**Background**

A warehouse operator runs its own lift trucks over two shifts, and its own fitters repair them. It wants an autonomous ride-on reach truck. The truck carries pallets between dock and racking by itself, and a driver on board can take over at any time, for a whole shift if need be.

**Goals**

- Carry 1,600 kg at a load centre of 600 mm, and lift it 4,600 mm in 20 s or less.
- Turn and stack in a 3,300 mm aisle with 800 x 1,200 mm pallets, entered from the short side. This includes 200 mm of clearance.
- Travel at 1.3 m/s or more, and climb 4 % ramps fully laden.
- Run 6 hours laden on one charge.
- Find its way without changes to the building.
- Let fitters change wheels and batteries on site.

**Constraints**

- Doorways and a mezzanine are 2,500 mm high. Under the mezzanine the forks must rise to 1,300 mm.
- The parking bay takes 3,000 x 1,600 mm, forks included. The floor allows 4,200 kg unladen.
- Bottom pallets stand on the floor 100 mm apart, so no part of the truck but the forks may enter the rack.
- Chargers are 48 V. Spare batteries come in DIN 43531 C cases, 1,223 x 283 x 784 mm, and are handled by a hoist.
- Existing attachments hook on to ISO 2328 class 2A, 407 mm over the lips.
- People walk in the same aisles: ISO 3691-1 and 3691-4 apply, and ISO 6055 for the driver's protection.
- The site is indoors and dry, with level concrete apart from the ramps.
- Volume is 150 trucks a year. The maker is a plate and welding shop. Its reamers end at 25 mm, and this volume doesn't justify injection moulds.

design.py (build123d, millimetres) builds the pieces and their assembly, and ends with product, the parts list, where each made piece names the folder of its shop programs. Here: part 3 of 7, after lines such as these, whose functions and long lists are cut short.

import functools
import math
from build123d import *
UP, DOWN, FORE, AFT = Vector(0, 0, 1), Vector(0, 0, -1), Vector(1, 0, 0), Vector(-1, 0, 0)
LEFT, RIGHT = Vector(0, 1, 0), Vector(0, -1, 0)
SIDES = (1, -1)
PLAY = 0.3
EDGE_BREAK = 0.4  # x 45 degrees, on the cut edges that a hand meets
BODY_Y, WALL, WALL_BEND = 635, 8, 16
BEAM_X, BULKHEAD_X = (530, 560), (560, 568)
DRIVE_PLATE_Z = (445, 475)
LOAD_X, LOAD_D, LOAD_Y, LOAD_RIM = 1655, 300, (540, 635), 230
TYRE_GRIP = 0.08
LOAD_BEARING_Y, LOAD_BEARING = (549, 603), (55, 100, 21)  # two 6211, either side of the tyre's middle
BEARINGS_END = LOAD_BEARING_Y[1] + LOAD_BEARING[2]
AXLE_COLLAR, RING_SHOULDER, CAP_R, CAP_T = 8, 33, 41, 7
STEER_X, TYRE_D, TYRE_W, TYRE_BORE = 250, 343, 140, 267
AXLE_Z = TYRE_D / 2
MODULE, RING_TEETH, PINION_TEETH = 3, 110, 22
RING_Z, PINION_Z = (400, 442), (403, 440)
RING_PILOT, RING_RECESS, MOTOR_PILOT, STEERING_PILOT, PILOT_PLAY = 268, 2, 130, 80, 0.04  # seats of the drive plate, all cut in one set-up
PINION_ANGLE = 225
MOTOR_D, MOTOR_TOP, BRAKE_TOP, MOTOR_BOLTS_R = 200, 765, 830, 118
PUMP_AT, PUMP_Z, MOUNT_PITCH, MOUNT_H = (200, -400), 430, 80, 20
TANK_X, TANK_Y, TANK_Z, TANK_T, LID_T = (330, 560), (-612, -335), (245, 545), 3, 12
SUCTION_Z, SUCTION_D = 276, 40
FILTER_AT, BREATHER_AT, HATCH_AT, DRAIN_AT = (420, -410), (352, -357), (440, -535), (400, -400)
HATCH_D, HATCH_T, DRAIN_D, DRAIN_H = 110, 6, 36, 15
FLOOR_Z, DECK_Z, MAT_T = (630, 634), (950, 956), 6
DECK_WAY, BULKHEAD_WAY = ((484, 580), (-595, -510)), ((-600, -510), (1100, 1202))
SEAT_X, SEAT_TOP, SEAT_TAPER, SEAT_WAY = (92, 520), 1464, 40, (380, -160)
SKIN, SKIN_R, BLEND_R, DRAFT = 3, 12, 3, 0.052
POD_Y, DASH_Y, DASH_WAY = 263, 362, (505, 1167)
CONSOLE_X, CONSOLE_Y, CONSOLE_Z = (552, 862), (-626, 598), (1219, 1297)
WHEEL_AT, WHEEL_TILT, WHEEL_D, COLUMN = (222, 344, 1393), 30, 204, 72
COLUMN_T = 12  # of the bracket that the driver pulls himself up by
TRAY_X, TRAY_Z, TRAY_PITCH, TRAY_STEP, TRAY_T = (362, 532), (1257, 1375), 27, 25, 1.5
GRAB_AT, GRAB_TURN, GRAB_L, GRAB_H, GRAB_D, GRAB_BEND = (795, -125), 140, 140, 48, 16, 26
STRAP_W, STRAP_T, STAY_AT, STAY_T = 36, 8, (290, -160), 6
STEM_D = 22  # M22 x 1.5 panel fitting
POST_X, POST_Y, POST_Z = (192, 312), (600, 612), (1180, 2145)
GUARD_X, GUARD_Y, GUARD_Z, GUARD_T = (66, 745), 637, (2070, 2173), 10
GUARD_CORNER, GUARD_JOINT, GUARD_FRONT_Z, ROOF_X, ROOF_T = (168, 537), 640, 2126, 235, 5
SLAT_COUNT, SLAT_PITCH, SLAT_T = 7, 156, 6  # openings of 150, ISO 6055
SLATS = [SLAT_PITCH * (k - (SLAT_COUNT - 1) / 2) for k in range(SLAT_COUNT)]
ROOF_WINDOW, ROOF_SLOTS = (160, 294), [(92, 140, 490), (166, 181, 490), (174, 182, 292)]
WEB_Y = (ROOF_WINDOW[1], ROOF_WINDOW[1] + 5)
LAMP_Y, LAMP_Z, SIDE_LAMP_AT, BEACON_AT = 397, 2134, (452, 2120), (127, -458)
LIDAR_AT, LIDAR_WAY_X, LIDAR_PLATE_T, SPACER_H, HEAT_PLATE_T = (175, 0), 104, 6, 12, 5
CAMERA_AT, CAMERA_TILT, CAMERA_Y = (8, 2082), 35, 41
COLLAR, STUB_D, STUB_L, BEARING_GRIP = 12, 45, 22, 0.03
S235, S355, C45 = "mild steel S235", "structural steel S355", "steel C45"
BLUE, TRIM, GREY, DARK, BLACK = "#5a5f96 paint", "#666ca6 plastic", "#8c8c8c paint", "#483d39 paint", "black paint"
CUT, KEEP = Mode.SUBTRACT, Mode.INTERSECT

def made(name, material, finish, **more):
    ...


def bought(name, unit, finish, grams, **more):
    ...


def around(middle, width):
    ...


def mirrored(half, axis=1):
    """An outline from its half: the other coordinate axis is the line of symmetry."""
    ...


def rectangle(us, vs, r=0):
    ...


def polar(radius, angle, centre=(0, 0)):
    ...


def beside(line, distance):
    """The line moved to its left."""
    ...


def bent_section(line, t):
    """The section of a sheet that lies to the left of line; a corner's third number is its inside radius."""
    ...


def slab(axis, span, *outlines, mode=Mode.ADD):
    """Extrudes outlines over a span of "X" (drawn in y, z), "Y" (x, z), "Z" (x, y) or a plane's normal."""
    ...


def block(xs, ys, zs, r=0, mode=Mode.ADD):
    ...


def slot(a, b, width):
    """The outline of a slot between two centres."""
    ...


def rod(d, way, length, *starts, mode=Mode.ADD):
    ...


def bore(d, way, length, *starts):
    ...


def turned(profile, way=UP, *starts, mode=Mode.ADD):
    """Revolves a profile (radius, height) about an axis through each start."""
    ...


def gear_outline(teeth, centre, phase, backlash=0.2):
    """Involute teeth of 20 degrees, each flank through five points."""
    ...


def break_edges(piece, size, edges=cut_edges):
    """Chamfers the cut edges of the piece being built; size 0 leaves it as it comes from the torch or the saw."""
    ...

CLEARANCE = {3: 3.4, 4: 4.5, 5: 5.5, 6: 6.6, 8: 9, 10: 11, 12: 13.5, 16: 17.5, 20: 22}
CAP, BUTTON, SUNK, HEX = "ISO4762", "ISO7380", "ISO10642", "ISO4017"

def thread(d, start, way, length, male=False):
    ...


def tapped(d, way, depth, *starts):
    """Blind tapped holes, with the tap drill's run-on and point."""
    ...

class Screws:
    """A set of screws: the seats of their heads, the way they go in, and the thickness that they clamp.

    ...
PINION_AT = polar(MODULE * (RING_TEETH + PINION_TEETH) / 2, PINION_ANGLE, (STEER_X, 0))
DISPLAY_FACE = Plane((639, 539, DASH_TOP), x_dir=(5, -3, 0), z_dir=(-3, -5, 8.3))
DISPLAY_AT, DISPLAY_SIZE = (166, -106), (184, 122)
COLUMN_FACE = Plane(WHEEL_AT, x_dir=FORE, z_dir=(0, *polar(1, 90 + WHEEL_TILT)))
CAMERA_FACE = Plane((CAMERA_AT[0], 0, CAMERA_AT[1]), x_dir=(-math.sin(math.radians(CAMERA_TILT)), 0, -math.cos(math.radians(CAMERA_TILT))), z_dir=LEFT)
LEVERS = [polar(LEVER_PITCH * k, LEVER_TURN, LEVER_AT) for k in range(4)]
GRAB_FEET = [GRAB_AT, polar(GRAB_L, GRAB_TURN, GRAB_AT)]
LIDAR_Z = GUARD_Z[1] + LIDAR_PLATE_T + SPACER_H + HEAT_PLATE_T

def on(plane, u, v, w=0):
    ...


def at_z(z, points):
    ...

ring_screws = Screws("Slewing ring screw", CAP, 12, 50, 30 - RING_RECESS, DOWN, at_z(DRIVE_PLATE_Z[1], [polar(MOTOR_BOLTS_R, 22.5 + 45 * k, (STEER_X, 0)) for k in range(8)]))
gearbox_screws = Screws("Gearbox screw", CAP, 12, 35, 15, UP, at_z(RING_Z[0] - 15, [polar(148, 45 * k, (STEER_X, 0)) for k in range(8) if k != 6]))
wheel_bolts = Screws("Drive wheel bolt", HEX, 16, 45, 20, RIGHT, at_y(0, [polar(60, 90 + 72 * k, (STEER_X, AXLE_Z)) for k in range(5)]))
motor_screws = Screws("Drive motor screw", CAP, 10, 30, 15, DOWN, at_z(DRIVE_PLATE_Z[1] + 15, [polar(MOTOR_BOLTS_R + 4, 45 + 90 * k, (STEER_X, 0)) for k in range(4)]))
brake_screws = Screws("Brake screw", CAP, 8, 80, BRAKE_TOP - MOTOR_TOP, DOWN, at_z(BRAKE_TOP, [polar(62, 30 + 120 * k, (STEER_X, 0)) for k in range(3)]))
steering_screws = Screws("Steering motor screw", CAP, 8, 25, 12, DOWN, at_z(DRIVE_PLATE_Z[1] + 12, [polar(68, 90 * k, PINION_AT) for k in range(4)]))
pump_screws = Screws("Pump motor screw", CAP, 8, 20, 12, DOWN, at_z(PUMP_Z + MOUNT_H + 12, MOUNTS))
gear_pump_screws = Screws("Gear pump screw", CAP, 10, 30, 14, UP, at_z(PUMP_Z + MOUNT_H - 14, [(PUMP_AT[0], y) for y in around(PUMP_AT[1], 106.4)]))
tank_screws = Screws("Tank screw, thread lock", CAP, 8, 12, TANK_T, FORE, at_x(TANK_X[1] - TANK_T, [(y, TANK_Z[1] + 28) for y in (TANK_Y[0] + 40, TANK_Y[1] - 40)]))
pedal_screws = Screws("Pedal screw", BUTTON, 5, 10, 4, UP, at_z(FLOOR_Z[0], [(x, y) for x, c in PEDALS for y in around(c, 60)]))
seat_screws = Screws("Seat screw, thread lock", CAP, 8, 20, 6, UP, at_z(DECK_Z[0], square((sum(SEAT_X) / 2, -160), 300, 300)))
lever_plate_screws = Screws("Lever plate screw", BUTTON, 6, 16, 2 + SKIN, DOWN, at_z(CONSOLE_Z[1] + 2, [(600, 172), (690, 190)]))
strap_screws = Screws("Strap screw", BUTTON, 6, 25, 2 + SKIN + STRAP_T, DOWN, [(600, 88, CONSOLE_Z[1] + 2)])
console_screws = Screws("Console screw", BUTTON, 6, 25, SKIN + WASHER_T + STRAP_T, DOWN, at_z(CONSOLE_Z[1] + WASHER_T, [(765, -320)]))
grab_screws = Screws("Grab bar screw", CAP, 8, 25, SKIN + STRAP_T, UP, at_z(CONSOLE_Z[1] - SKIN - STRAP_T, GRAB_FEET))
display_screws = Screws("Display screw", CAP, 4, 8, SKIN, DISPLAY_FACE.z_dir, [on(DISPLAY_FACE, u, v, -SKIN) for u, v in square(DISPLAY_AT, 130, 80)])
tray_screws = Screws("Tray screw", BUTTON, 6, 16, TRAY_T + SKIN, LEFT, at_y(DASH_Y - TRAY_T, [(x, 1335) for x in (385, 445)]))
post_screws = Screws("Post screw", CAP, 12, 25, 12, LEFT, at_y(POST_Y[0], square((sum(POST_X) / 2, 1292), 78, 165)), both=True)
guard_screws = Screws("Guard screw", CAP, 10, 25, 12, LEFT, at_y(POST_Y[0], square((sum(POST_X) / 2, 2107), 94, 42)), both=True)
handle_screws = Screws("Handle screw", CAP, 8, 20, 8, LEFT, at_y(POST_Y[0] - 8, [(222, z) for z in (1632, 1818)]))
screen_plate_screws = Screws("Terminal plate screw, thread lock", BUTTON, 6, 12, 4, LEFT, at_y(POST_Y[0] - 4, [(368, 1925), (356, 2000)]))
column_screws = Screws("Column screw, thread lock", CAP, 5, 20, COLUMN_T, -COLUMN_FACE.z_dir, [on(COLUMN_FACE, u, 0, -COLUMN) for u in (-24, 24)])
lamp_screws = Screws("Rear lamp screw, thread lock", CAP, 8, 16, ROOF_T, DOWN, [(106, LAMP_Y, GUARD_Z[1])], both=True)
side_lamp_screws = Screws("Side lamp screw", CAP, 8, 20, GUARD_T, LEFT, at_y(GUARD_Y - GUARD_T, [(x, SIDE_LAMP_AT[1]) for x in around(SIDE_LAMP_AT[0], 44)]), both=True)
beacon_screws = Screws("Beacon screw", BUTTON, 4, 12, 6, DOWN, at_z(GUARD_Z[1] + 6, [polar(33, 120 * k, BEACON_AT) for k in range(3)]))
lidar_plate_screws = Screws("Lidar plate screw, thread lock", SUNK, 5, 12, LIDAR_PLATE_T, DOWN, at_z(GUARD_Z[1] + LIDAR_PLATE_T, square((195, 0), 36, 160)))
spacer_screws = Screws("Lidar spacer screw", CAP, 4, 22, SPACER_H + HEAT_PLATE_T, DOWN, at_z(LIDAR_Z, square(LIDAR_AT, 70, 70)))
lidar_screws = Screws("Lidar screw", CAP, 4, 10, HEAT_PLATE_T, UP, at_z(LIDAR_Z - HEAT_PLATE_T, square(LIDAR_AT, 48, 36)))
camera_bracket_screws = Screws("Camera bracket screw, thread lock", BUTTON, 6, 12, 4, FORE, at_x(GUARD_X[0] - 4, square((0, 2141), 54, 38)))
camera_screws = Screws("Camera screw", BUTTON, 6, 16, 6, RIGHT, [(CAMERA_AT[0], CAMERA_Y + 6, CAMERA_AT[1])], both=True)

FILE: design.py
@made("Grab strap", S355, BLUE)
def make_grab_strap():  # takes the grab bar's load off the console
    course = [tuple(console_screws.seats[0][0])[:2], *GRAB_FEET, tuple(strap_screws.seats[0][0])[:2]]
    left, right = (beside(course, s * STRAP_W / 2) for s in SIDES)
    ends = [slot(*course[:2], STRAP_W), slot(*course[2:], STRAP_W)]
    with BuildPart() as strap:
        slab("Z", (CONSOLE_Z[1] - SKIN - STRAP_T, CONSOLE_Z[1] - SKIN), [ends[0][3], ends[0][0], *((*p, 10) for p in right[1:3]), ends[1][1], ends[1][2], *((*p, 10) for p in left[2:0:-1])])
        for screws in (console_screws, grab_screws, strap_screws):
            screws.clear()
    return strap.part


def edge_trim(xs, ys, r, thickness):
    """A rubber lining for a cable way, with its flange on z = 0."""
    grown = lambda by: rectangle((xs[0] - by, xs[1] + by), (ys[0] - by, ys[1] + by), r + by)
    with BuildPart() as trim:
        slab("Z", (-thickness, 0), grown(0.02))
        slab("Z", (0, 1.5), grown(4))
        slab("Z", (-thickness, 1.5), grown(-1.5), mode=CUT)
    return trim.part


@bought("Deck edge trim", "self-adhesive rubber edge trim for 6 mm plate, cut to length", "black rubber", 8, material="rubber EPDM")
def make_deck_edge_trim():
    with BuildPart() as trim:
        add(edge_trim(*DECK_WAY, 15, 6))
        block((BULKHEAD_X[0] - 2, 600), (-BODY_Y, 0), around(0, 20), mode=CUT)
    return trim.part


@bought("Bulkhead edge trim", "push-on rubber edge trim for 8 mm plate, cut to length", "black rubber", 14, material="rubber EPDM")
def make_bulkhead_edge_trim():
    return edge_trim(*BULKHEAD_WAY, 20, WALL)


@bought("Grommet", "push-in cable grommet 8 for a 14 mm hole", "black rubber", 1, material="rubber EPDM")
def make_grommet():
    with BuildPart() as grommet:
        turned([(4, 2), (9, 2), (9, 0), (7.02, 0), (7.02, -3.5), (6.5, -4), (4, -4)])
    return grommet.part


@made("Cup holder", "PA12", "#483d39 plastic")
def make_cup_holder():
    with BuildPart() as cup:
        turned([(0, -60), (40, -60), (45.8, -12), (45.8, 0), (51, 0), (51, 1.5), (43.5, 1.5), (43.5, -12), (38, -57.5), (0, -57.5)])
    return cup.part


@made("Lever plate", S235, "#6f645f paint")
def make_lever_plate():
    with BuildPart() as plate:
        slab("Z", (CONSOLE_Z[1], CONSOLE_Z[1] + 2), [(584, 190, 8), (700, 214, 60), (808, 150, 40), (808, 0, 15), (740, 0, 15), (660, 62, 60), (584, 72, 8)])
        bore(STEM_D + 0.5, UP, 2, *at_z(CONSOLE_Z[1], LEVERS))
        lever_plate_screws.clear()
        strap_screws.clear()
    return plate.part

@made("Grab bar", S235, DARK)
def make_grab_bar():
    with BuildPart() as bar:
        with BuildLine():
            FilletPolyline((0, 0, 0), (0, 0, GRAB_H), (GRAB_L, 0, GRAB_H), (GRAB_L, 0, 0), radius=GRAB_BEND)
        with BuildSketch():
            Circle(GRAB_D / 2)
        sweep()
        tapped(8, UP, grab_screws.depth, (0, 0, 0), (GRAB_L, 0, 0))
    return bar.part


def diamonds(top, rows):
    """Perforations under the top edge of a tray's wall."""
    spots = [(TRAY_X[0] + 13 + 16 * k + 8 * (row % 2), top - 10 - 9 * row) for row in range(rows) for k in range(10 - row % 2)]
    return [[polar(5, 90 * n, spot) for n in range(4)] for spot in spots]


@made("Document tray", S235, DARK)
def make_document_tray():
    front, low = DASH_Y - 3 * TRAY_PITCH - TRAY_T, TRAY_Z[1] - 3 * TRAY_STEP
    with BuildPart() as tray:
        slab("X", TRAY_X, bent_section([(front, low), (front, TRAY_Z[0], 1.5), (DASH_Y, TRAY_Z[0], 1.5), (DASH_Y, TRAY_Z[1])], TRAY_T))
        slab("Y", (DASH_Y - TRAY_T, DASH_Y), *diamonds(TRAY_Z[1], 3), mode=CUT)
        slab("Y", (front, front + TRAY_T), *diamonds(low, 3), mode=CUT)
        tray_screws.clear()
    return tray.part


def divider(number):
    top, y = TRAY_Z[1] - number * TRAY_STEP, DASH_Y - number * TRAY_PITCH
    with BuildPart() as wall:
        slab("Y", (y - TRAY_T, y), [(TRAY_X[0], TRAY_Z[0] + TRAY_T), (TRAY_X[1], TRAY_Z[0] + TRAY_T), (TRAY_X[1], top, 5), (TRAY_X[0], top, 5)])
        keyholes = [seat for seat, _ in tray_screws.seats if seat.Z < top]
        slab("Y", (y - TRAY_T, y), *(d for d in diamonds(top, 3) if all(abs(d[1][0] - seat.X) > 14 for seat in keyholes)), mode=CUT)
        if keyholes:
            bore(13, RIGHT, 3 * TRAY_PITCH, *keyholes)  # for the key
    return wall.part


@made("Tall divider", S235, DARK)
def make_tall_divider():
    return divider(1)


@made("Short divider", S235, DARK)
def make_short_divider():
    return divider(2)


@made("Column bracket", S235, GREY)
def make_column_bracket():
    low, high = (tuple(on(COLUMN_FACE, 0, v, -COLUMN))[1:] for v in (-36, 44))
    with BuildPart() as bracket:
        slab("X", around(WHEEL_AT[0], 66), bent_section([(POST_Y[0], high[1]), (*high, COLUMN_T), low], COLUMN_T))
        bore(18, -COLUMN_FACE.z_dir, COLUMN_T, on(COLUMN_FACE, 0, 0, -COLUMN))
        column_screws.clear()
    return bracket.part


STEERING_SENSOR = "steer-by-wire handwheel encoder with friction brake, 24 V"
SHAFT_FLATS = rectangle((-6, 6), (-10, 10))


@bought("Handwheel sensor", STEERING_SENSOR, "black plastic", 450, threads=[thread(5, (u, 0, -COLUMN - COLUMN_T), DOWN, column_screws.depth) for u in (-24, 24)])
def make_handwheel_sensor():
    with BuildPart() as sensor:
        rod(64, DOWN, 45, (0, 0, -COLUMN - COLUMN_T))
        turned([(0, 0), (7.55, 0), (7.55, 20), (14.1, 20), (14.1, 30.2), (0, 30.2)], DOWN, (0, 0, -COLUMN - COLUMN_T), mode=CUT)
        tapped(5, DOWN, column_screws.depth, *((u, 0, -COLUMN - COLUMN_T) for u in (-24, 24)))
    return sensor.part


@bought("Handwheel shaft", STEERING_SENSOR, "steel", 150, threads=[thread(6, (0, 0, -8), DOWN, 14)])
def make_handwheel_shaft():
    collar = COLUMN + COLUMN_T + 20.1
    with BuildPart() as shaft:
        rod(15, DOWN, 20, (0, 0, -8))
        slab("Z", (-28, -8), SHAFT_FLATS, mode=KEEP)
        turned([(0, 28), (7.5, 28), (7.5, collar), (14, collar), (14, collar + 10), (0, collar + 10)], DOWN)
        tapped(6, DOWN, 14, (0, 0, -8))
    return shaft.part


wheel_screws = Screws("Handwheel screw", SUNK, 6, 20, 8, -COLUMN_FACE.z_dir, [WHEEL_AT])


@bought("Handwheel", "single-spoke steering wheel 200 with spinner knob", "#858585 plastic", 550)
def make_handwheel():
    rim = WHEEL_D / 2 - 11
    with BuildPart() as wheel:
        turned([(0, -28), (44, -28), (40, 0, 6), (0, 0)])
        slab("X", (-22, 22), [(-20, -24), (4 - rim, -8), (4 - rim, 4), (-20, -4)])
        turned(rectangle(around(rim, 22), (-10, 10), 9))
        turned([(0, -5), (8, -5), (8, 20), (23, 32, 9), (23, 54, 14), (0, 54)], UP, (0, 14 - rim, 0))
        slab("Z", (-28, -8), rectangle((-6.15, 6.15), (-7.7, 7.7), 1), mode=CUT)
        turned([(0, 0), (6.72, 0), (3.3, 3.42), (3.3, 8), (0, 8)], DOWN, mode=CUT)
    return wheel.part


def panel_fitting(name, unit, finish, grams):
    """A bought control on a threaded stem, with the face of the panel at z = 0."""
    return bought(name, unit, finish, grams, threads=[thread(STEM_D, (0, 0, 0), DOWN, 20, True)])


@bought("Ring nut", "panel nut M22 x 1.5", "black plastic", 5, threads=[thread(STEM_D, (0, 0, 0), DOWN, 6)])
def make_ring_nut():
    with BuildPart() as nut:
        slab("Z", (-6, 0), [polar(27 / math.sqrt(3), 60 * k) for k in range(6)])
        bore(STEM_D, DOWN, 6, (0, 0, 0))
    return nut.part


@panel_fitting("Hydraulic lever", "fingertip lever with Hall sensor, 5 V", "#f7a028 plastic", 70)
def make_hydraulic_lever():
    with BuildPart() as lever:
        slab("X", (-14, 14), [(-28, 0), (28, 0), (26, 14, 4), (12, 26), (14, 52, 3), (2, 54, 3), (-16, 30), (-14, 20), (-26, 14, 3)])
        rod(STEM_D, DOWN, 20, (0, 0, 0))
    return lever.part


@panel_fitting("Emergency stop button", "emergency stop button 40 mm, two NC contacts, 24 V", "#d8553a plastic", 80)
def make_emergency_stop_button():
    with BuildPart() as button:
        turned([(0, -20), (STEM_D / 2, -20), (STEM_D / 2, 0), (15, 0), (15, 8), (10, 10), (10, 42), (20, 44), (20, 54, 4), (0, 56)])
    return button.part


@panel_fitting("Direction switch", "rocker switch forward-neutral-reverse, 24 V", "#483d39 plastic", 40)
def make_direction_switch():
    with BuildPart() as switch:
        block((-24, 24), (-14, 14), (0, 6), 8)
        slab("Y", (-9, 9), [(-18, 6), (18, 6), (18, 13), (0, 9), (-18, 11)])
        rod(STEM_D, DOWN, 20, (0, 0, 0))
    return switch.part


@panel_fitting("Lamp switch", "double rocker switch for lamps and mode, 24 V", "#483d39 plastic", 50)
def make_lamp_switch():
    with BuildPart() as switch:
        block((-29, 29), (-27, 27), (0, 4), 3)
        for x in (-22, 3):
            slab("X", (x, x + 19), [(-18, 4), (18, 4), (18, 11), (0, 8), (-18, 9)])
        rod(STEM_D, DOWN, 20, (0, 0, 0))
    return switch.part


@panel_fitting("Key switch", "key switch 48 V 5 A", "#383838 plastic", 60)
def make_key_switch():
    with BuildPart() as switch:
        turned([(0, -20), (STEM_D / 2, -20), (STEM_D / 2, 0), (15, 0), (14, 5), (10, 5), (10, 3), (7, 3), (7, 6), (0, 6)])
        block((-1, 1), (-5, 5), (1, 6), mode=CUT)
    return switch.part


@panel_fitting("Service socket", "USB panel socket with cap", "black plastic", 30)
def make_service_socket():
    with BuildPart() as socket:
        turned([(0, -20), (STEM_D / 2, -20), (STEM_D / 2, 0), (18, 0), (18, 6, 2), (0, 6)])
    return socket.part


@bought("Display", "8 inch CAN display with keys, 24 V 6 W", "#dfe4f8 plastic", 600, threads=display_screws.threads())
def make_display():
    (u, v), (width, height) = DISPLAY_AT, DISPLAY_SIZE
    keys = [(-58 + 16 * k, -46) for k in range(6)] + [(64, 38), (54, 19), (74, 19), (64, 0), (64, -19)]
    with BuildPart() as display:
        slab(DISPLAY_FACE, (0, 10), rectangle(around(u, width), around(v, height), 14))
        slab(DISPLAY_FACE, (0, 4), rectangle(around(u, width + 4), around(v, height + 20), 16))  # bezel
        slab(DISPLAY_FACE, (9.5, 10), rectangle((u - 78, u + 38), (v - 34, v + 50), 2), mode=CUT)
        rod(11, DISPLAY_FACE.z_dir, 1.5, *(on(DISPLAY_FACE, u + a, v + b, 10) for a, b in keys))
        rod(16, -DISPLAY_FACE.z_dir, 18, on(DISPLAY_FACE, u, v))
        display_screws.tap()
    return display.part


SEAT = "suspension seat with belt and seat switch"


def seat_outline():
    """Trims the piece being built to the backrest's outline, seen from the front."""
    (rear, front), waist = SEAT_X, 1200
    slab("Y", (-500, 200), [(rear, 900), (front, 900), (front, waist, 400), (front - SEAT_TAPER, SEAT_TOP, 50), (rear + SEAT_TAPER, SEAT_TOP, 50), (rear, waist, 400)], mode=KEEP)


@bought("Seat frame", SEAT, "black plastic", 9000, threads=seat_screws.threads())
def make_seat_frame():
    back = Plane((0, -385, 1100), x_dir=FORE, z_dir=(0, -340, -57))
    with BuildPart() as frame:
        slab("X", (SEAT_X[0] + 4, SEAT_X[1] - 4), [(-350, 990), (-385, 990), (-385, 1100), (-442, 1440, 12), (-420, 1444), (-362, 1100)])
        seat_outline()
        block((SEAT_X[0] + 30, SEAT_X[1] - 30), (-370, 40), (DECK_Z[1], 984), 20)
        block((SEAT_X[0] + 4, SEAT_X[1] - 4), (-385, 90), (984, 996), 45)
        slab("X", (SEAT_X[0] - 8, SEAT_X[0] + 4), [(-300, 980), (-372, 980), (-372, 1150, 34), (-300, 1150, 34)])
        slab("X", (SEAT_X[0] - 52, SEAT_X[0] + 4), [(-235, 1040, 14), (-280, 1100, 14), (-335, 1058, 14), (-290, 998, 14)])
        slab("X", (SEAT_X[0] - 40, SEAT_X[0] - 8), [(-262, 1074), (-226, 1128, 4), (-217, 1122, 4), (-253, 1062)])  # the belt's tongue
        slab(back, (0, 3), rectangle(around(sum(SEAT_X) / 2, 280), (20, 305), 50))  # bead round the back panel
        slab(back, (0, 3), rectangle(around(sum(SEAT_X) / 2, 264), (28, 297), 42), mode=CUT)
        seat_screws.tap()
    return frame.part


@bought("Seat cushion", SEAT, "#555555 plastic", 2500)
def make_seat_cushion():
    with BuildPart() as cushion:
        block((SEAT_X[0] + 4, SEAT_X[1] - 4), (-345, 90), (996, 1070), 45)
        fillet(cushion.edges().group_by(Axis.Z)[-1], 32)
        slab("Z", (1065, 1070), *(rectangle((SEAT_X[0] + 60, SEAT_X[1] - 60), around(y, 8)) for y in (20, -90, -200)), *(rectangle(around(x, 8), (-260, 24)) for x in (SEAT_X[0] + 60, SEAT_X[1] - 60)), mode=CUT)
    return cushion.part


@bought("Seat back", SEAT, "#484848 plastic", 2500)
def make_seat_back():
    with BuildPart() as back:
        slab("X", (SEAT_X[0] + 4, SEAT_X[1] - 4), [(-362, 1100), (-420, 1444), (-425, 1462, 8), (-372, 1462, 25), (-318, 1260, 200), (-282, 1170, 40), (-305, 1100, 12)])
        seat_outline()
    return back.part


PEDAL_THREADS = [thread(5, (0, y, 0), UP, pedal_screws.depth) for y in around(0, 60)]


@bought("Presence pedal", "foot switch, two channels, 24 V", "#54463f plastic", 400, threads=PEDAL_THREADS)
def make_presence_pedal():
    with BuildPart() as pedal:
        block((-36, 36), (-51, 51), (0, 38), 5)
        slab("Z", (36, 38), *(rectangle((-36, 36), around(y, 4)) for y in (-36, -24, -12, 0)), mode=CUT)
        rod(8, FORE, 75, (-37.5, 33, 27))  # pivot of the tread
        tapped(5, UP, pedal_screws.depth, *((0, y, 0) for y in around(0, 60)))
    return pedal.part


@bought("Drive pedal", "floor pedal with Hall sensor, 5 V", "#6a6a6a plastic", 700, threads=PEDAL_THREADS)
def make_drive_pedal():
    tread = Plane((0, 20, 92), x_dir=FORE, z_dir=(0, -4, 5))
    with BuildPart() as pedal:
        block((-36, 36), (-51, 51), (0, 16), 5)
        slab("X", (-14, 14), [(-30, 16), (40, 16), (34, 96), (0, 70)])
        slab(tread, (-8, 4), rectangle((-34, 34), (-60, 55), 8))
        slab(tread, (1, 4), *(rectangle(around(x, 4), (-52, 47)) for x in range(-24, 25, 12)), mode=CUT)
        tapped(5, UP, pedal_screws.depth, *((0, y, 0) for y in around(0, 60)))
    return pedal.part


# ---------------------------------------------------------------- overhead guard

@made("Right post", S355, "#777777 paint")
def make_right_post(edge_break=EDGE_BREAK):
    ys = tuple(-y for y in POST_Y)
    with BuildPart() as post:
        slab("Y", ys, rectangle(POST_X, POST_Z, 6))
        slab("Y", ys, rectangle(around(sum(POST_X) / 2, 54), (2064, 2104), 18), mode=CUT)
        bore(14, RIGHT, 12, *((x, ys[0], z) for x in around(sum(POST_X) / 2, 78) for z in (1425, 1720, 2015)))
        post_screws.clear()
        guard_screws.clear()
        break_edges(post, edge_break)
    return post.part


@made("Left post", S355, "#777777 paint")
def make_left_post(edge_break=EDGE_BREAK):
    with BuildPart() as post:
        slab("Y", POST_Y, [(POST_X[0], POST_Z[0], 6), (486, POST_Z[0], 6), (458, 1433), (372, POST_Z[1], 6), (POST_X[0], POST_Z[1], 6)])
        slab("Y", POST_Y, [(259, 1528, 20), (384, 1528, 30), (322, 2030, 20), (259, 2030, 20)], mode=CUT)
        post_screws.clear()
        guard_screws.clear()
        handle_screws.tap(12)
        screen_plate_screws.tap(12)
        break_edges(post, edge_break)
    return post.part


@bought("Grab handle", "bow handle 186 mm", "#483d39 plastic", 150)
def make_grab_handle():
    (x, y, low), high = handle_screws.seats[0][0], handle_screws.seats[1][0].Z
    with BuildPart() as handle:
        slab("X", around(x, 28), [(y + 8, low - 14), (y, low - 14), (y, low + 10), (y - 44, low + 16, 10), (y - 44, high - 16, 10), (y, high - 10), (y, high + 14), (y + 8, high + 14),
                                  (y + 8, high - 26), (y - 28, high - 32, 6), (y - 28, low + 32, 6), (y + 8, low + 26)])
        handle_screws.clear()
    return handle.part


@made("Terminal plate", S235, "#78c0c0 paint")
def make_terminal_plate():
    with BuildPart() as plate:
        slab("Y", (POST_Y[0] - 4, POST_Y[0]), rectangle((290, 525), (1897, 2025), 15))
        screen_plate_screws.clear()
    return plate.part


def post_notch():
    a, b = around(sum(POST_X) / 2, 70)
    return [(a, GUARD_Z[0] - 1), (b, GUARD_Z[0] - 1), (b, 2110, 15), (a, 2110, 15)]


@made("Guard band", S235, DARK)
def make_guard_band(edge_break=EDGE_BREAK):
    line = mirrored([(GUARD_JOINT, GUARD_Y), (GUARD_CORNER[0], GUARD_Y, 12), (GUARD_X[0], GUARD_CORNER[1], 12)])
    with BuildPart() as band:
        slab("Z", GUARD_Z, bent_section(line, GUARD_T))
        slab("Y", (-GUARD_Y, GUARD_Y), [(ROOF_X, GUARD_Z[1]), (GUARD_JOINT, GUARD_FRONT_Z), (GUARD_JOINT, GUARD_Z[1])], post_notch(), mode=CUT)
        relief = mirrored([(292, GUARD_Z[0] - 1), (262, 2104, 15)], 0)
        slab("X", (GUARD_X[0], GUARD_X[0] + GUARD_T), relief, *(rectangle(around(s * LAMP_Y, 168), around(LAMP_Z, 46), 12) for s in SIDES), mode=CUT)
        bore(14, FORE, GUARD_T, (GUARD_X[0], 0, 2141))  # cable way
        bore(11, RIGHT, 2 * GUARD_Y, (SIDE_LAMP_AT[0], GUARD_Y, SIDE_LAMP_AT[1]))
        camera_bracket_screws.tap(GUARD_T)
        side_lamp_screws.clear()
        break_edges(band, edge_break)
    return band.part


@made("Guard front", S235, DARK)
def make_guard_front(edge_break=EDGE_BREAK):
    with BuildPart() as front:
        slab("Z", (GUARD_Z[0], GUARD_FRONT_Z), bent_section(mirrored([(GUARD_JOINT, -GUARD_Y), (GUARD_X[1], -GUARD_Y, 80)]), GUARD_T))
        break_edges(front, edge_break)
    return front.part


@made("Guard roof", S235, DARK)
def make_guard_roof(edge_break=EDGE_BREAK):
    x, y = GUARD_X[0] + GUARD_T, GUARD_Y - GUARD_T
    zs = (GUARD_Z[1] - ROOF_T, GUARD_Z[1])
    with BuildPart() as roof:
        slab("Y", (5 - POST_Y[0], POST_Y[0] - 5), bent_section([(ROOF_X, 2096), (ROOF_X, GUARD_Z[1], 5), (ROOF_X - 20, GUARD_Z[1])], ROOF_T))
        slab("Z", zs, mirrored([(ROOF_WINDOW[0], ROOF_WINDOW[1], 6), (x, ROOF_WINDOW[1]), (x, GUARD_CORNER[1] - 4.2, 14), (GUARD_CORNER[0] + 4.1, y, 14), (ROOF_X - 20, y)]))
        bore(24, DOWN, ROOF_T, (160, -568, GUARD_Z[1]))
        slab("Z", zs, *(slot((start, y), (end, y), 8) for start, end, y in ROOF_SLOTS), mode=CUT)
        bore(14, DOWN, ROOF_T, (*BEACON_AT, GUARD_Z[1]))
        lamp_screws.clear()
        beacon_screws.tap(ROOF_T)
        lidar_plate_screws.tap(ROOF_T)
        break_edges(roof, edge_break)
    return roof.part


@made("Guard rib", S235, DARK)
def make_guard_rib():
    with BuildPart() as rib:
        slab("X", (161, 167), rectangle((-300, 300), (2118, GUARD_Z[1] - ROOF_T)))
    return rib.part


@made("Guard web", S235, DARK)
def make_guard_web():  # closes an end of the roof's window
    with BuildPart() as web:
        slab("Y", WEB_Y, rectangle((GUARD_X[0] + GUARD_T, 161), (2118, GUARD_Z[1] - ROOF_T)))
    return web.part


@made("Guard slat", S235, DARK)
def make_guard_slat(edge_break=EDGE_BREAK):
    with BuildPart() as slat:
        slab("Y", around(0, SLAT_T), [(ROOF_X, 2080), (GUARD_X[1] - GUARD_T, GUARD_Z[0] - 12), (GUARD_X[1] - GUARD_T, 2116), (ROOF_X, 2156)])
        break_edges(slat, edge_break)
    return slat.part


@made("Guard brace", S235, DARK)
def make_guard_brace(edge_break=EDGE_BREAK):
    with BuildPart() as brace:
        slab("Z", around(0, 10), [(ROOF_X, 540), (ROOF_X, 566), (640, SLATS[-1] + 6), (640, SLATS[-1] + SLAT_T / 2), (535, SLATS[-1] + SLAT_T / 2)])
        break_edges(brace, edge_break)
    return brace.part


@made("Guard pad", S355, DARK)
def make_guard_pad():
    with BuildPart() as pad:
        slab("Y", (POST_Y[1], GUARD_Y - GUARD_T), rectangle((POST_X[0] - 4, POST_X[1] + 4), (GUARD_Z[0] + 2, 2150), 4))
        slab("Y", (POST_Y[1], GUARD_Y), post_notch(), mode=CUT)
        guard_screws.tap(15)
    return pad.part


@bought("Rear lamp", "LED work lamp 24 V 9 W", "#5a504c plastic", 300, threads=lamp_screws.threads(1))
def make_rear_lamp():
    with BuildPart() as lamp:
        slab("X", (GUARD_X[0] - 2, 122), rectangle(around(LAMP_Y, 156), around(LAMP_Z, 36), 14))
        slab("X", (GUARD_X[0] - 2, GUARD_X[0]), rectangle(around(LAMP_Y, 140), around(LAMP_Z, 22), 8), mode=CUT)
        slab("X", (GUARD_X[0] + GUARD_T, GUARD_X[0] + GUARD_T + 4), rectangle(around(LAMP_Y, 184), around(LAMP_Z, 36), 6))  # flange behind the band
        rod(22, DOWN, 20, lamp_screws.seats[0][0] + DOWN * ROOF_T)
        lamp_screws.tap()
    return lamp.part


SIDE_LAMP = "red zone warning lamp 24 V 10 W"
LENS_FACE = Plane((0, 50, -12), x_dir=FORE, z_dir=(0, 4, -3))


@bought("Side lamp", SIDE_LAMP, "#303030 plastic", 350, threads=[thread(8, (x, 0, 0), LEFT, side_lamp_screws.depth) for x in around(0, 44)])
def make_side_lamp():
    with BuildPart() as lamp:
        slab("X", (-35, 35), [(0, -18), (22, -22), (36.5, -30), (63.5, 6), (30, 40, 5), (12, 22), (0, 20)])
        tapped(8, LEFT, side_lamp_screws.depth, *((x, 0, 0) for x in around(0, 44)))
    return lamp.part


@bought("Side lamp lens", SIDE_LAMP, "#a02c2c plastic", 20)
def make_side_lamp_lens():
    with BuildPart() as lens:
        slab(LENS_FACE, (0, 2), rectangle((-30, 30), (-17, 17), 10))
    return lens.part


BEACON = "LED beacon with buzzer 24 V 5 W"
LENS_BEAD = [(0, 42), (23, 42), (23, 45), (21, 45), (21, 50)]


@bought("Beacon base", BEACON, "aluminium", 160)
def make_beacon_base():
    with BuildPart() as base:
        turned([(0, 0), (40, 0), (40, 6), (26, 6), (26, 26), (25, 27), (25, 50), *reversed(LENS_BEAD)], UP, (*BEACON_AT, GUARD_Z[1]))
        beacon_screws.clear()
    return base.part


@bought("Beacon lens", BEACON, "#12e01a plastic", 40)
def make_beacon_lens():
    with BuildPart() as lens:
        turned([*LENS_BEAD, (25, 50), (25, 83, 5), (0, 83)], UP, (*BEACON_AT, GUARD_Z[1]))
    return lens.part


@made("Lidar plate", S235, "#a4a4a4 paint")
def make_lidar_plate():
    with BuildPart() as plate:
        block((88, 262), (-102, 102), (GUARD_Z[1], GUARD_Z[1] + LIDAR_PLATE_T), 3)
        bore(14, UP, LIDAR_PLATE_T, (LIDAR_WAY_X, 0, GUARD_Z[1]))  # cable way
        lidar_plate_screws.clear()
        spacer_screws.tap(LIDAR_PLATE_T)
    return plate.part


@bought("Lidar spacer", "spacer sleeve 12 x 4.5 x 12", "black plastic", 3)
def make_lidar_spacer():
    with BuildPart() as spacer:
        turned([(2.25, 0), (6, 0), (6, SPACER_H), (2.25, SPACER_H)])
    return spacer.part


@made("Lidar heat plate", "aluminium 5052-H32", "aluminium")
def make_lidar_heat_plate():
    with BuildPart() as plate:
        block(around(LIDAR_AT[0], 84), around(LIDAR_AT[1], 84), (LIDAR_Z - HEAT_PLATE_T, LIDAR_Z), 6)
        spacer_screws.clear()
        lidar_screws.clear()
    return plate.part


@bought("Roof lidar", "3D navigation lidar 360 degrees, 24 V 7 W", "#484848 plastic", 265, threads=lidar_screws.threads())
def make_roof_lidar():
    with BuildPart() as lidar:
        block(around(LIDAR_AT[0], 65), around(LIDAR_AT[1], 65), (LIDAR_Z, LIDAR_Z + 22), 12)
        turned([(0, 22), (29, 22), (29, 28), (27, 30), (25, 60, 22), (0, 60)], UP, (*LIDAR_AT, LIDAR_Z))
        rod(12, AFT, 8, (LIDAR_AT[0] - 32, 0, LIDAR_Z + 11))  # M12 socket
        lidar_screws.tap()
    return lidar.part


@made("Camera bracket", S235, GREY)
def make_camera_bracket():
    y = CAMERA_Y + 6
    with BuildPart() as bracket:
        slab("Z", (2050, 2108), bent_section(mirrored([(-14, -y), (GUARD_X[0], -y, 4)]), 4))
        slab("X", (GUARD_X[0] - 4, GUARD_X[0]), [(-y + 9, 2108), (y - 9, 2108), (y - 9, 2176, 6), (-y + 9, 2176, 6)])
        bore(22, AFT, 4, (GUARD_X[0], 0, 2141))
        camera_bracket_screws.clear()
        camera_screws.clear()
    return bracket.part


@made("Camera shield", S235, "#383838 paint")
def make_camera_shield():
    section = Plane(CAMERA_FACE.origin, x_dir=LEFT, z_dir=CAMERA_FACE.x_dir)
    back = Plane(on(section, 0, -38), x_dir=LEFT, z_dir=section.y_dir)
    with BuildPart() as shield:
        slab(section, (-22, 82), bent_section(mirrored([(-CAMERA_Y - 2, 12), (-CAMERA_Y - 2, -38, 2)], 0), 2))
        slab(back, (0, 2), slot((-12, -18), (12, -18), 26), mode=CUT)
        bore(3.4, back.z_dir, 2, *(on(back, u, -66) for u in around(0, 54)))
        camera_screws.clear()
    return shield.part


@bought("Obstacle camera", "3D obstacle camera 24 V 5 W", "#c8c8c8 plastic", 300, threads=camera_screws.threads())
def make_obstacle_camera():
    section = Plane(CAMERA_FACE.origin, x_dir=LEFT, z_dir=CAMERA_FACE.x_dir)
    with BuildPart() as camera:
        slab(section, (-14, 60), rectangle((-CAMERA_Y, CAMERA_Y), (-36, 10), 4))
        rod(16, section.z_dir, 3, *(on(section, u, -13, 60) for u in (-22, 22)))
        camera_screws.tap()
    return camera.part


# ---------------------------------------------------------------- load wheels

BEARING_SEATS, BEARING_STOP = [y - LOAD_Y[0] for y in LOAD_BEARING_Y], BEARINGS_END - LOAD_Y[0]
CIRCLIP_GROOVE = (51.75, 3.15)  # DIN 472, 100 mm bore
HUB_LIP, HUB_FRONT, HUB_BACK = 43, [(58, 90), (80, 62, 10), (98, 62, 8), (104, 95)], [(104, 0), (100, 40, 8), (66, 40, 8), (62, 0)]
SPACER_L, SPACER_WALL = LOAD_BEARING_Y[1] - LOAD_BEARING_Y[0] - LOAD_BEARING[2], 5


@made("Load wheel hub", "ductile iron", "#5c5c5c paint")
def make_load_wheel_hub():
    width, rim, seat = LOAD_Y[1] - LOAD_Y[0], LOAD_RIM / 2, (LOAD_BEARING[1] - BEARING_GRIP) / 2
    clip = BEARING_SEATS[0] - CIRCLIP_GROOVE[1]
    inside = [(seat + 1, 0), (seat, 1), (seat, clip), (CIRCLIP_GROOVE[0], clip), (CIRCLIP_GROOVE[0], BEARING_SEATS[0]), (seat, BEARING_SEATS[0]),
              (seat, BEARING_STOP), (HUB_LIP, BEARING_STOP), (HUB_LIP, HUB_FRONT[0][1])]
    with BuildPart() as hub:
        turned([*inside, *HUB_FRONT, (rim - 1, width), (rim, width - 1), (rim, 1), (rim - 1, 0), *HUB_BACK])
    return hub.part


def bearing_spacer(inside):
    with BuildPart() as ring:
        turned(rectangle((inside, inside + SPACER_WALL), (0, SPACER_L)))
    return ring.part


@made("Inner spacer", S235, "steel")
def make_inner_spacer():
    return bearing_spacer((LOAD_BEARING[0] + PLAY) / 2)


@made("Outer spacer", S235, "steel")
def make_outer_spacer():
    return bearing_spacer((LOAD_BEARING[1] - PLAY) / 2 - SPACER_WALL)


def tyre(d, rim_d, span):
    seat = (rim_d - TYRE_GRIP) / 2
    with BuildPart() as band:
        turned([(seat, span[0]), (d / 2, span[0], 4), (d / 2, span[1], 4), (seat, span[1])])
    return band.part


@bought("Load tyre", f"press-on polyurethane tyre {LOAD_D} x 95 x {LOAD_RIM} on a steel band", "#e08a2e plastic", 6500)
def make_load_tyre():
    return tyre(LOAD_D, LOAD_RIM, (0, LOAD_Y[1] - LOAD_Y[0]))


WHEEL_BEARING = "sealed ball bearing 6211-2RS, 55 x 100 x 21"


def race(wall, pitch):
    width = LOAD_BEARING[2]
    with BuildPart() as ring:
        turned([(wall, 0), (pitch, 0), (pitch, 6), (pitch + 3, 7), (pitch + 3, width - 7), (pitch, width - 6), (pitch, width), (wall, width)])
    return ring.part


@bought("Wheel bearing inner ring", WHEEL_BEARING, "steel", 240)
def make_wheel_bearing_inner_ring():
    return race(LOAD_BEARING[0] / 2, 37.95)


@bought("Wheel bearing outer ring", WHEEL_BEARING, "steel", 370)
def make_wheel_bearing_outer_ring():
    return race(LOAD_BEARING[1] / 2, 38.05)


@bought("Circlip", "internal retaining clip DIN 472 100 x 3", "blackened steel", 42, flexible=True, material="spring steel")
def make_circlip():
    with BuildPart() as clip:
        rod(2 * CIRCLIP_GROOVE[0], UP, 3, (0, 0, 0))
        bore(92, UP, 3, (2.6, 0, 0))
        eyes = at_z(0, [polar(46.5, angle) for angle in (-18, 18)])
        rod(8, UP, 3, *eyes)
        bore(3.5, UP, 3, *eyes)
        block((0, 55), (-11, 11), (0, 3), mode=CUT)
    return clip.part


@made("Wheel cap", S235, DARK)
def make_wheel_cap():
    depth = LOAD_Y[1] - BEARINGS_END
    with BuildPart() as cap:
        turned([(0, 0), (CAP_R - 1, 0), (CAP_R, -1), (CAP_R, -CAP_T), (RING_SHOULDER, -CAP_T), (RING_SHOULDER, -depth), (0, -depth)])
        turned([(0, 0), (8.96, 0), (4.5, 4.46), (4.5, depth), (0, depth)], DOWN, *((x, 0, 0) for x in around(0, 24)), mode=CUT)
    return cap.part



STEER_AXIS = (STEER_X, 0, 0)
SLEWING_RING = f"sealed slewing ball bearing 200 x 336 x 47 with pilots and external gear, module {MODULE}, {RING_TEETH} teeth"
GEARBOX = "helical bevel gearbox 20:1 for a drive wheel, taper roller bearings, oil bath, 1600 N m"
DRIVE_MOTOR = "AC traction motor 48 V 6.4 kW, 37 N m at 1670 rpm, with encoder"
STEERING_MOTOR = "AC steering motor 48 V 0.6 kW with planetary gear 45:1, 88 N m, with encoder and absolute angle sensor"
SLEW_R = (RING_PILOT - PILOT_PLAY) / 2
SLEW_RACE = [(SLEW_R + out, RING_Z[0] + up) for out, up in ((0, 6), (0, 15), (4, 18), (4, 26), (0, 29))]


@bought("Slewing ring inner", SLEWING_RING, "steel", 8000, threads=ring_screws.threads())
def make_slewing_ring_inner():
    top = DRIVE_PLATE_Z[0] + RING_RECESS
    with BuildPart() as ring:
        turned([(100, SLEW_RACE[0][1]), *SLEW_RACE, (SLEW_R, top - 0.5), (SLEW_R - 0.5, top), (100, top)], UP, STEER_AXIS)
        ring_screws.tap()
    return ring.part


@bought("Slewing ring gear", SLEWING_RING, "steel", 9500, threads=gearbox_screws.threads())
def make_slewing_ring_gear():
    with BuildPart() as ring:
        slab("Z", RING_Z, gear_outline(RING_TEETH, (STEER_X, 0), PINION_ANGLE))
        turned([(0, RING_Z[0]), (SLEW_R + 0.1, RING_Z[0]), *((r + 0.1, z) for r, z in SLEW_RACE[1:]), (SLEW_R + 0.1, RING_Z[1]), (0, RING_Z[1])], UP, STEER_AXIS, mode=CUT)
        gearbox_screws.tap()
    return ring.part


def shouldered(way, start, steps, play=0, mode=Mode.ADD):
    """A stepped shaft, or with play its room: steps are (diameter, from, to)."""
    for d, a, b in steps:
        rod(d + play, way, b - a + play, Vector(start) + way * (a - play / 2), mode=mode)


INPUT_STEPS, OUTPUT_STEPS = [(44, 354, 440), (50, 362, 378)], [(80, 70, 172), (130, 120, 150)]
BEVEL_AXIS, BEVEL_STEPS = (STEER_X, -100, 0), [(38, 213, 240), (30, 240, 382), (149.8, 362, 378)]
SPUR_RATIO, BEVEL_RATIO = 3, 20 / 3
BRAKE_HUB, BRAKE_DISC, BRAKE_KEY = (46, MOTOR_TOP + 2, MOTOR_TOP + 32), (110, MOTOR_TOP + 8, MOTOR_TOP + 18), (8, 18.3)  # DIN 6885 key 8 x 7
HUB_BORE, HUB_PLAY, HUB_END_PLAY, BRAKE_BORE = 30, 0.03, 0.3, 52  # the brake's bore passes the clip and its pliers
HUB_CLIP_T, HUB_GROOVE_D, HUB_GROOVE_W = 1.5, 28.6, 1.6  # DIN 471 30 x 1.5
HUB_GROOVE_Z = (BRAKE_HUB[2] + HUB_END_PLAY, BRAKE_HUB[2] + HUB_END_PLAY + HUB_GROOVE_W)
ROTOR_STEPS = [(30, 440, 530), (120, 530, 700), (38, 700, BRAKE_HUB[1])]
STEERING_STEPS = [(30, PINION_Z[1], 700), (70, 500, 560)]
AXLE = (STEER_X, 0, AXLE_Z)

@bought("Gearbox housing", GEARBOX, "black paint", 58000)
def make_gearbox_housing():
    pilot = SLEW_R + 0.1 - PILOT_PLAY / 2  # in the bore of the ring gear
    with BuildPart() as housing:
        turned([(0, 350), (122, 350), (130, 358), (130, RING_Z[0] - 15), (159, RING_Z[0] - 15), (159, RING_Z[0]),
                (pilot, RING_Z[0]), (pilot, RING_Z[0] + 3), (pilot - 1, RING_Z[0] + 4), (0, RING_Z[0] + 4)], UP, STEER_AXIS)
        slab("Y", (-185, -76), [(STEER_X - 85, AXLE_Z - 85, 85), (STEER_X + 85, AXLE_Z - 85, 85), (STEER_X + 85, RING_Z[0] - 12), (STEER_X - 85, RING_Z[0] - 12)])
        shouldered(UP, STEER_AXIS, INPUT_STEPS, 0.1, CUT)
        shouldered(UP, BEVEL_AXIS, BEVEL_STEPS, 0.1, CUT)
        block(around(STEER_X, 20), (-40, 0), BEVEL_STEPS[2][1:], mode=CUT)
        block(around(STEER_X, 20), (-130, -100), BEVEL_STEPS[0][1:], mode=CUT)
        shouldered(RIGHT, AXLE, OUTPUT_STEPS, 0.1, CUT)
        gearbox_screws.clear()
    return housing.part


def spline(play=0):
    return rectangle(around(STEER_X, 20 + play), around(0, 24 + play), 3)


@bought("Gearbox input", GEARBOX, "steel", 1000)
def make_gearbox_input():
    with BuildPart() as pinion:
        shouldered(UP, STEER_AXIS, INPUT_STEPS)
        slab("Z", (405, 440), spline(0.2), mode=CUT)
        turned([(0, 437), (12, 437), (15, 440), (0, 440)], UP, STEER_AXIS, mode=CUT)  # lead-in
    return pinion.part


@bought("Gearbox bevel shaft", GEARBOX, "steel", 3000)
def make_gearbox_bevel_shaft():
    with BuildPart() as shaft:
        shouldered(UP, BEVEL_AXIS, BEVEL_STEPS)
    return shaft.part


@bought("Gearbox output", GEARBOX, "steel", 14000, threads=wheel_bolts.threads())
def make_gearbox_output():
    with BuildPart() as hub:
        shouldered(RIGHT, AXLE, [(79.9, 2, 20), (152, 20, 60), (100, 60, 70), *OUTPUT_STEPS])
        wheel_bolts.tap()
    return hub.part


RIM_PILOT, RIM_WEB = 40, 20
RIM_FRONT, RIM_BACK = [(80, 0), (83, -2, 4), (116, -2, 8), (120, TYRE_W / 2)], [(120, -TYRE_W / 2), (117, 2 - RIM_WEB, 8), (83, 2 - RIM_WEB, 4), (80, -RIM_WEB)]


@made("Drive wheel rim", "ductile iron", "#5c5c5c paint")
def make_drive_wheel_rim():
    rim, half = TYRE_BORE / 2, TYRE_W / 2
    with BuildPart() as wheel:
        turned([(RIM_PILOT + 1, -RIM_WEB), (RIM_PILOT, 1 - RIM_WEB), (RIM_PILOT, 0), *RIM_FRONT, (rim - 1, half), (rim, half - 1), (rim, 1 - half), (rim - 1, -half), *RIM_BACK])
        bore(CLEARANCE[16], DOWN, RIM_WEB, *at_z(0, [polar(60, 90 + 72 * k) for k in range(5)]))
    return wheel.part


@bought("Drive tyre", f"press-on polyurethane tyre {TYRE_D} x {TYRE_W} x {TYRE_BORE} on a steel band", "#d8862e plastic", 12000)
def make_drive_tyre():
    return tyre(TYRE_D, TYRE_BORE, around(0, TYRE_W))


def spigot(bore_d):
    """The profile of a motor's pilot in the drive plate, with its lead-in."""
    r, base = (bore_d - PILOT_PLAY) / 2, DRIVE_PLATE_Z[1]
    return (0, base - 8), (r - 1, base - 8), (r, base - 7), (r, base)


def vented_cap(centre, d, zs, count):
    """A motor's end shield with its cooling slots."""
    rod(d, UP, zs[1] - zs[0], (*centre, zs[0]))
    bore(12, UP, zs[1] - zs[0] - 22, *at_z(zs[0] + 12, [polar(d / 2, 360 * k / count, centre) for k in range(count)]))


@bought("Drive motor stator", DRIVE_MOTOR, "#2c2c2c paint", 34000, threads=brake_screws.threads())
def make_drive_motor_stator():
    base = DRIVE_PLATE_Z[1]
    with BuildPart() as stator:
        turned([*spigot(MOTOR_PILOT), (MOTOR_D / 2 - 3, base), (MOTOR_D / 2 - 3, MOTOR_TOP), (0, MOTOR_TOP)], UP, STEER_AXIS)
        vented_cap((STEER_X, 0), MOTOR_D, (MOTOR_TOP - 65, MOTOR_TOP), 20)
        slab("Z", (base, base + 15), *(slot((STEER_X, 0), tuple(seat)[:2], 26) for seat, _ in motor_screws.seats))
        block((STEER_X + 80, STEER_X + 125), (-45, 45), (640, 690), 5)  # terminal board
        shouldered(UP, STEER_AXIS, ROTOR_STEPS, 0.1, CUT)
        motor_screws.clear()
        brake_screws.tap()
    return stator.part


@bought("Drive motor rotor", DRIVE_MOTOR, "steel", 14000)
def make_drive_motor_rotor():
    seat, groove, end = (HUB_BORE - HUB_PLAY) / 2, HUB_GROOVE_D / 2, HUB_GROOVE_Z[1] + 4
    with BuildPart() as rotor:
        shouldered(UP, STEER_AXIS, ROTOR_STEPS)
        turned([(0, BRAKE_HUB[1]), (seat, BRAKE_HUB[1]), (seat, HUB_GROOVE_Z[0]), (groove, HUB_GROOVE_Z[0]), (groove, HUB_GROOVE_Z[1]), (seat, HUB_GROOVE_Z[1]),
                (seat, end - 1), (seat - 1, end), (0, end)], UP, STEER_AXIS)
        slab("Z", (407, 440), spline())
        block((STEER_X, STEER_X + BRAKE_KEY[1] - 0.3), around(0, BRAKE_KEY[0] - 0.04), around(sum(BRAKE_HUB[1:]) / 2, 25))
    return rotor.part


BRAKE = "spring-applied brake 60 N m, 24 V 50 W, with keyed hub"


@bought("Drive brake", BRAKE, "steel", 6400)
def make_drive_brake():
    with BuildPart() as brake:
        turned([(0, MOTOR_TOP), (75, MOTOR_TOP), (75, MOTOR_TOP + 8), (70, MOTOR_TOP + 8), (70, MOTOR_TOP + 18), (75, MOTOR_TOP + 18), (75, BRAKE_TOP, 3), (0, BRAKE_TOP)], UP, STEER_AXIS)
        shouldered(UP, STEER_AXIS, [(BRAKE_HUB[0], MOTOR_TOP, BRAKE_HUB[2]), BRAKE_DISC], 0.1, CUT)
        bore(BRAKE_BORE, DOWN, BRAKE_TOP - BRAKE_HUB[2], (STEER_X, 0, BRAKE_TOP))
        brake_screws.clear()
    return brake.part


@bought("Brake disc", BRAKE, "steel", 600)
def make_brake_disc():
    """The hub slides onto the keyed shaft, down to its shoulder."""
    r, (low, high) = HUB_BORE / 2, BRAKE_HUB[1:]
    with BuildPart() as disc:
        shouldered(UP, STEER_AXIS, [BRAKE_HUB, BRAKE_DISC])
        turned([(0, low), (r + 1, low), (r, low + 1), (r, high), (0, high)], UP, STEER_AXIS, mode=CUT)
        block((STEER_X, STEER_X + BRAKE_KEY[1]), around(0, BRAKE_KEY[0]), BRAKE_HUB[1:], mode=CUT)
    return disc.part


@bought("Brake hub clip", "external retaining clip DIN 471 30 x 1.5", "blackened steel", 3.3, flexible=True, material="spring steel")
def make_brake_hub_clip():
    eyes = at_z(0, [polar(16.8, angle) for angle in (-14, 14)])
    with BuildPart() as clip:
        rod(34, UP, HUB_CLIP_T, (-0.8, 0, 0))
        rod(5, UP, HUB_CLIP_T, *eyes)
        bore(HUB_GROOVE_D, UP, HUB_CLIP_T, (0, 0, 0))
        bore(2, UP, HUB_CLIP_T, *eyes)
        block((0, 20), (-2, 2), (0, HUB_CLIP_T), mode=CUT)
    return clip.part


@bought("Steering motor", STEERING_MOTOR, "aluminium", 9500)
def make_steering_motor():
    base, axis = DRIVE_PLATE_Z[1], (*PINION_AT, 0)
    with BuildPart() as case:
        turned([*spigot(STEERING_PILOT), (52, base), (52, 590), (56, 590), (56, 700), (0, 700)], UP, axis)
        vented_cap(PINION_AT, 116, (700, 755), 12)
        slab("Z", (base, base + 12), [(*polar(84, 90 * k, PINION_AT), 12) for k in range(4)])
        shouldered(UP, axis, STEERING_STEPS, 0.1, CUT)
        steering_screws.clear()
    return case.part


PINION_BORE, PINION_KEY = 25, (8, 15.8)  # DIN 6885 key 8 x 7
pinion_screws = Screws("Pinion screw, thread lock", SUNK, 8, 25, 9, UP, [(*PINION_AT, PINION_Z[0] - 8)])


@bought("Steering motor shaft", STEERING_MOTOR, "steel", 2500, threads=pinion_screws.threads())
def make_steering_motor_shaft():
    with BuildPart() as shaft:
        shouldered(UP, (*PINION_AT, 0), [(PINION_BORE - 0.02, PINION_Z[0] + 1, PINION_Z[1]), *STEERING_STEPS])
        key = Plane((*PINION_AT, 0), x_dir=polar(1, PINION_ANGLE), z_dir=UP)
        slab(key, (PINION_Z[0] + 3, PINION_Z[1] - 2), rectangle((8, PINION_KEY[1] - 0.3), around(0, PINION_KEY[0] - 0.14)))
        pinion_screws.tap()
    return shaft.part


@made("Steering pinion", "case-hardening steel 16MnCr5", "steel")
def make_steering_pinion():
    width = PINION_Z[1] - PINION_Z[0]
    with BuildPart() as pinion:
        slab("Z", (0, width), gear_outline(PINION_TEETH, (0, 0), 180 / PINION_TEETH))
        turned([(0, 0), (PINION_BORE / 2, 0), (PINION_BORE / 2, width - 0.8), (PINION_BORE / 2 + 0.8, width), (0, width)], mode=CUT)
        block((0, PINION_KEY[1]), around(0, PINION_KEY[0]), (0, width), mode=CUT)
    return pinion.part


@made("Pinion washer", S235, "steel")
def make_pinion_washer():
    with BuildPart() as washer:
        turned([(8.96, 0), (20, 0), (20, 8), (4.5, 8), (4.5, 4.46)])
    return washer.part


@bought("Pump mount", "rubber mount 30 x 20, M8 stud and M8 thread", "black rubber", 45, material="rubber NR", threads=[thread(8, (0, 0, 0), DOWN, 10, True), thread(8, (0, 0, MOUNT_H), DOWN, pump_screws.depth)])
def make_pump_mount():
    with BuildPart() as mount:
        turned([(0, -10), (4, -10), (4, 0), (15, 0), (15, MOUNT_H), (0, MOUNT_H)])
        tapped(8, DOWN, pump_screws.depth, (0, 0, MOUNT_H))
    return mount.part


@bought("Pump motor", "AC pump motor 48 V 12.5 kW with encoder", "#2c2c2c paint", 52000, threads=gear_pump_screws.threads())
def make_pump_motor():
    base = PUMP_Z + MOUNT_H
    with BuildPart() as motor:
        block(around(PUMP_AT[0], 188), around(PUMP_AT[1], 188), (base, base + 12), 14)
        rod(186, UP, 290, (*PUMP_AT, base + 12))
        vented_cap(PUMP_AT, 194, (base + 290, base + 360), 20)
        block((PUMP_AT[0] + 80, PUMP_AT[0] + 120), around(PUMP_AT[1], 90), (690, 740), 5)  # terminal board
        pump_screws.clear()
        gear_pump_screws.tap()
        turned([(0, 0), (41.3, 0), (41.3, 7), (8, 7), (8, 34), (0, 34)], UP, (*PUMP_AT, base), mode=CUT)
    return motor.part


@bought("Gear pump", "gear pump 19 cm3, 180 bar, splined shaft, rear suction elbow", "aluminium", 4000)
def make_gear_pump():
    top = PUMP_Z + MOUNT_H
    with BuildPart() as pump:
        turned([(0, -14), (48, -14), (48, 0), (41.25, 0), (41.25, 6), (7.95, 6), (7.95, 32), (0, 32)], UP, (*PUMP_AT, top))  # SAE A two-bolt flange and 5/8 inch shaft
        slab("Z", (top - 14, top), slot(*(tuple(seat)[:2] for seat, _ in gear_pump_screws.seats), 24))
        block(around(PUMP_AT[0], 84), around(PUMP_AT[1], 80), (top - 135, top - 14), 16)
        gear_pump_screws.clear()
        rod(30, FORE, 50, (PUMP_AT[0], PUMP_AT[1] + 22, top - 85))  # pressure port
        rod(44, UP, top - 135 - SUCTION_Z + 22, (*PUMP_AT, SUCTION_Z - 22))  # suction elbow
        rod(36, FORE, 50, (*PUMP_AT, SUCTION_Z))
    return pump.part


@made("Tank tub", S235, BLACK)
def make_tank_tub():
    with BuildPart() as tub:
        slab("Y", TANK_Y, bent_section([(TANK_X[0], TANK_Z[0]), (TANK_X[1], TANK_Z[0], 3), (TANK_X[1], TANK_Z[1] + 45)], TANK_T))
        bore(DRAIN_D, UP, TANK_T, (*DRAIN_AT, TANK_Z[0]))
        tank_screws.clear()
    return tub.part


@made("Tank wall", S235, BLACK)
def make_tank_wall():
    with BuildPart() as wall:
        slab("X", (TANK_X[0], TANK_X[0] + TANK_T), rectangle(TANK_Y, (TANK_Z[0] + TANK_T, TANK_Z[1] - LID_T)))
        bore(SUCTION_D, FORE, TANK_T, (TANK_X[0], PUMP_AT[1], SUCTION_Z))
    return wall.part


@bought("Suction boss", "weld-in half coupling G1, steel", "steel", 90, material=S235)
def make_suction_boss():
    with BuildPart() as boss:
        turned(rectangle((15, SUCTION_D / 2), (0, 21)), FORE, (TANK_X[0], PUMP_AT[1], SUCTION_Z))
    return boss.part


DRAIN_Z = TANK_Z[0] + TANK_T - DRAIN_H
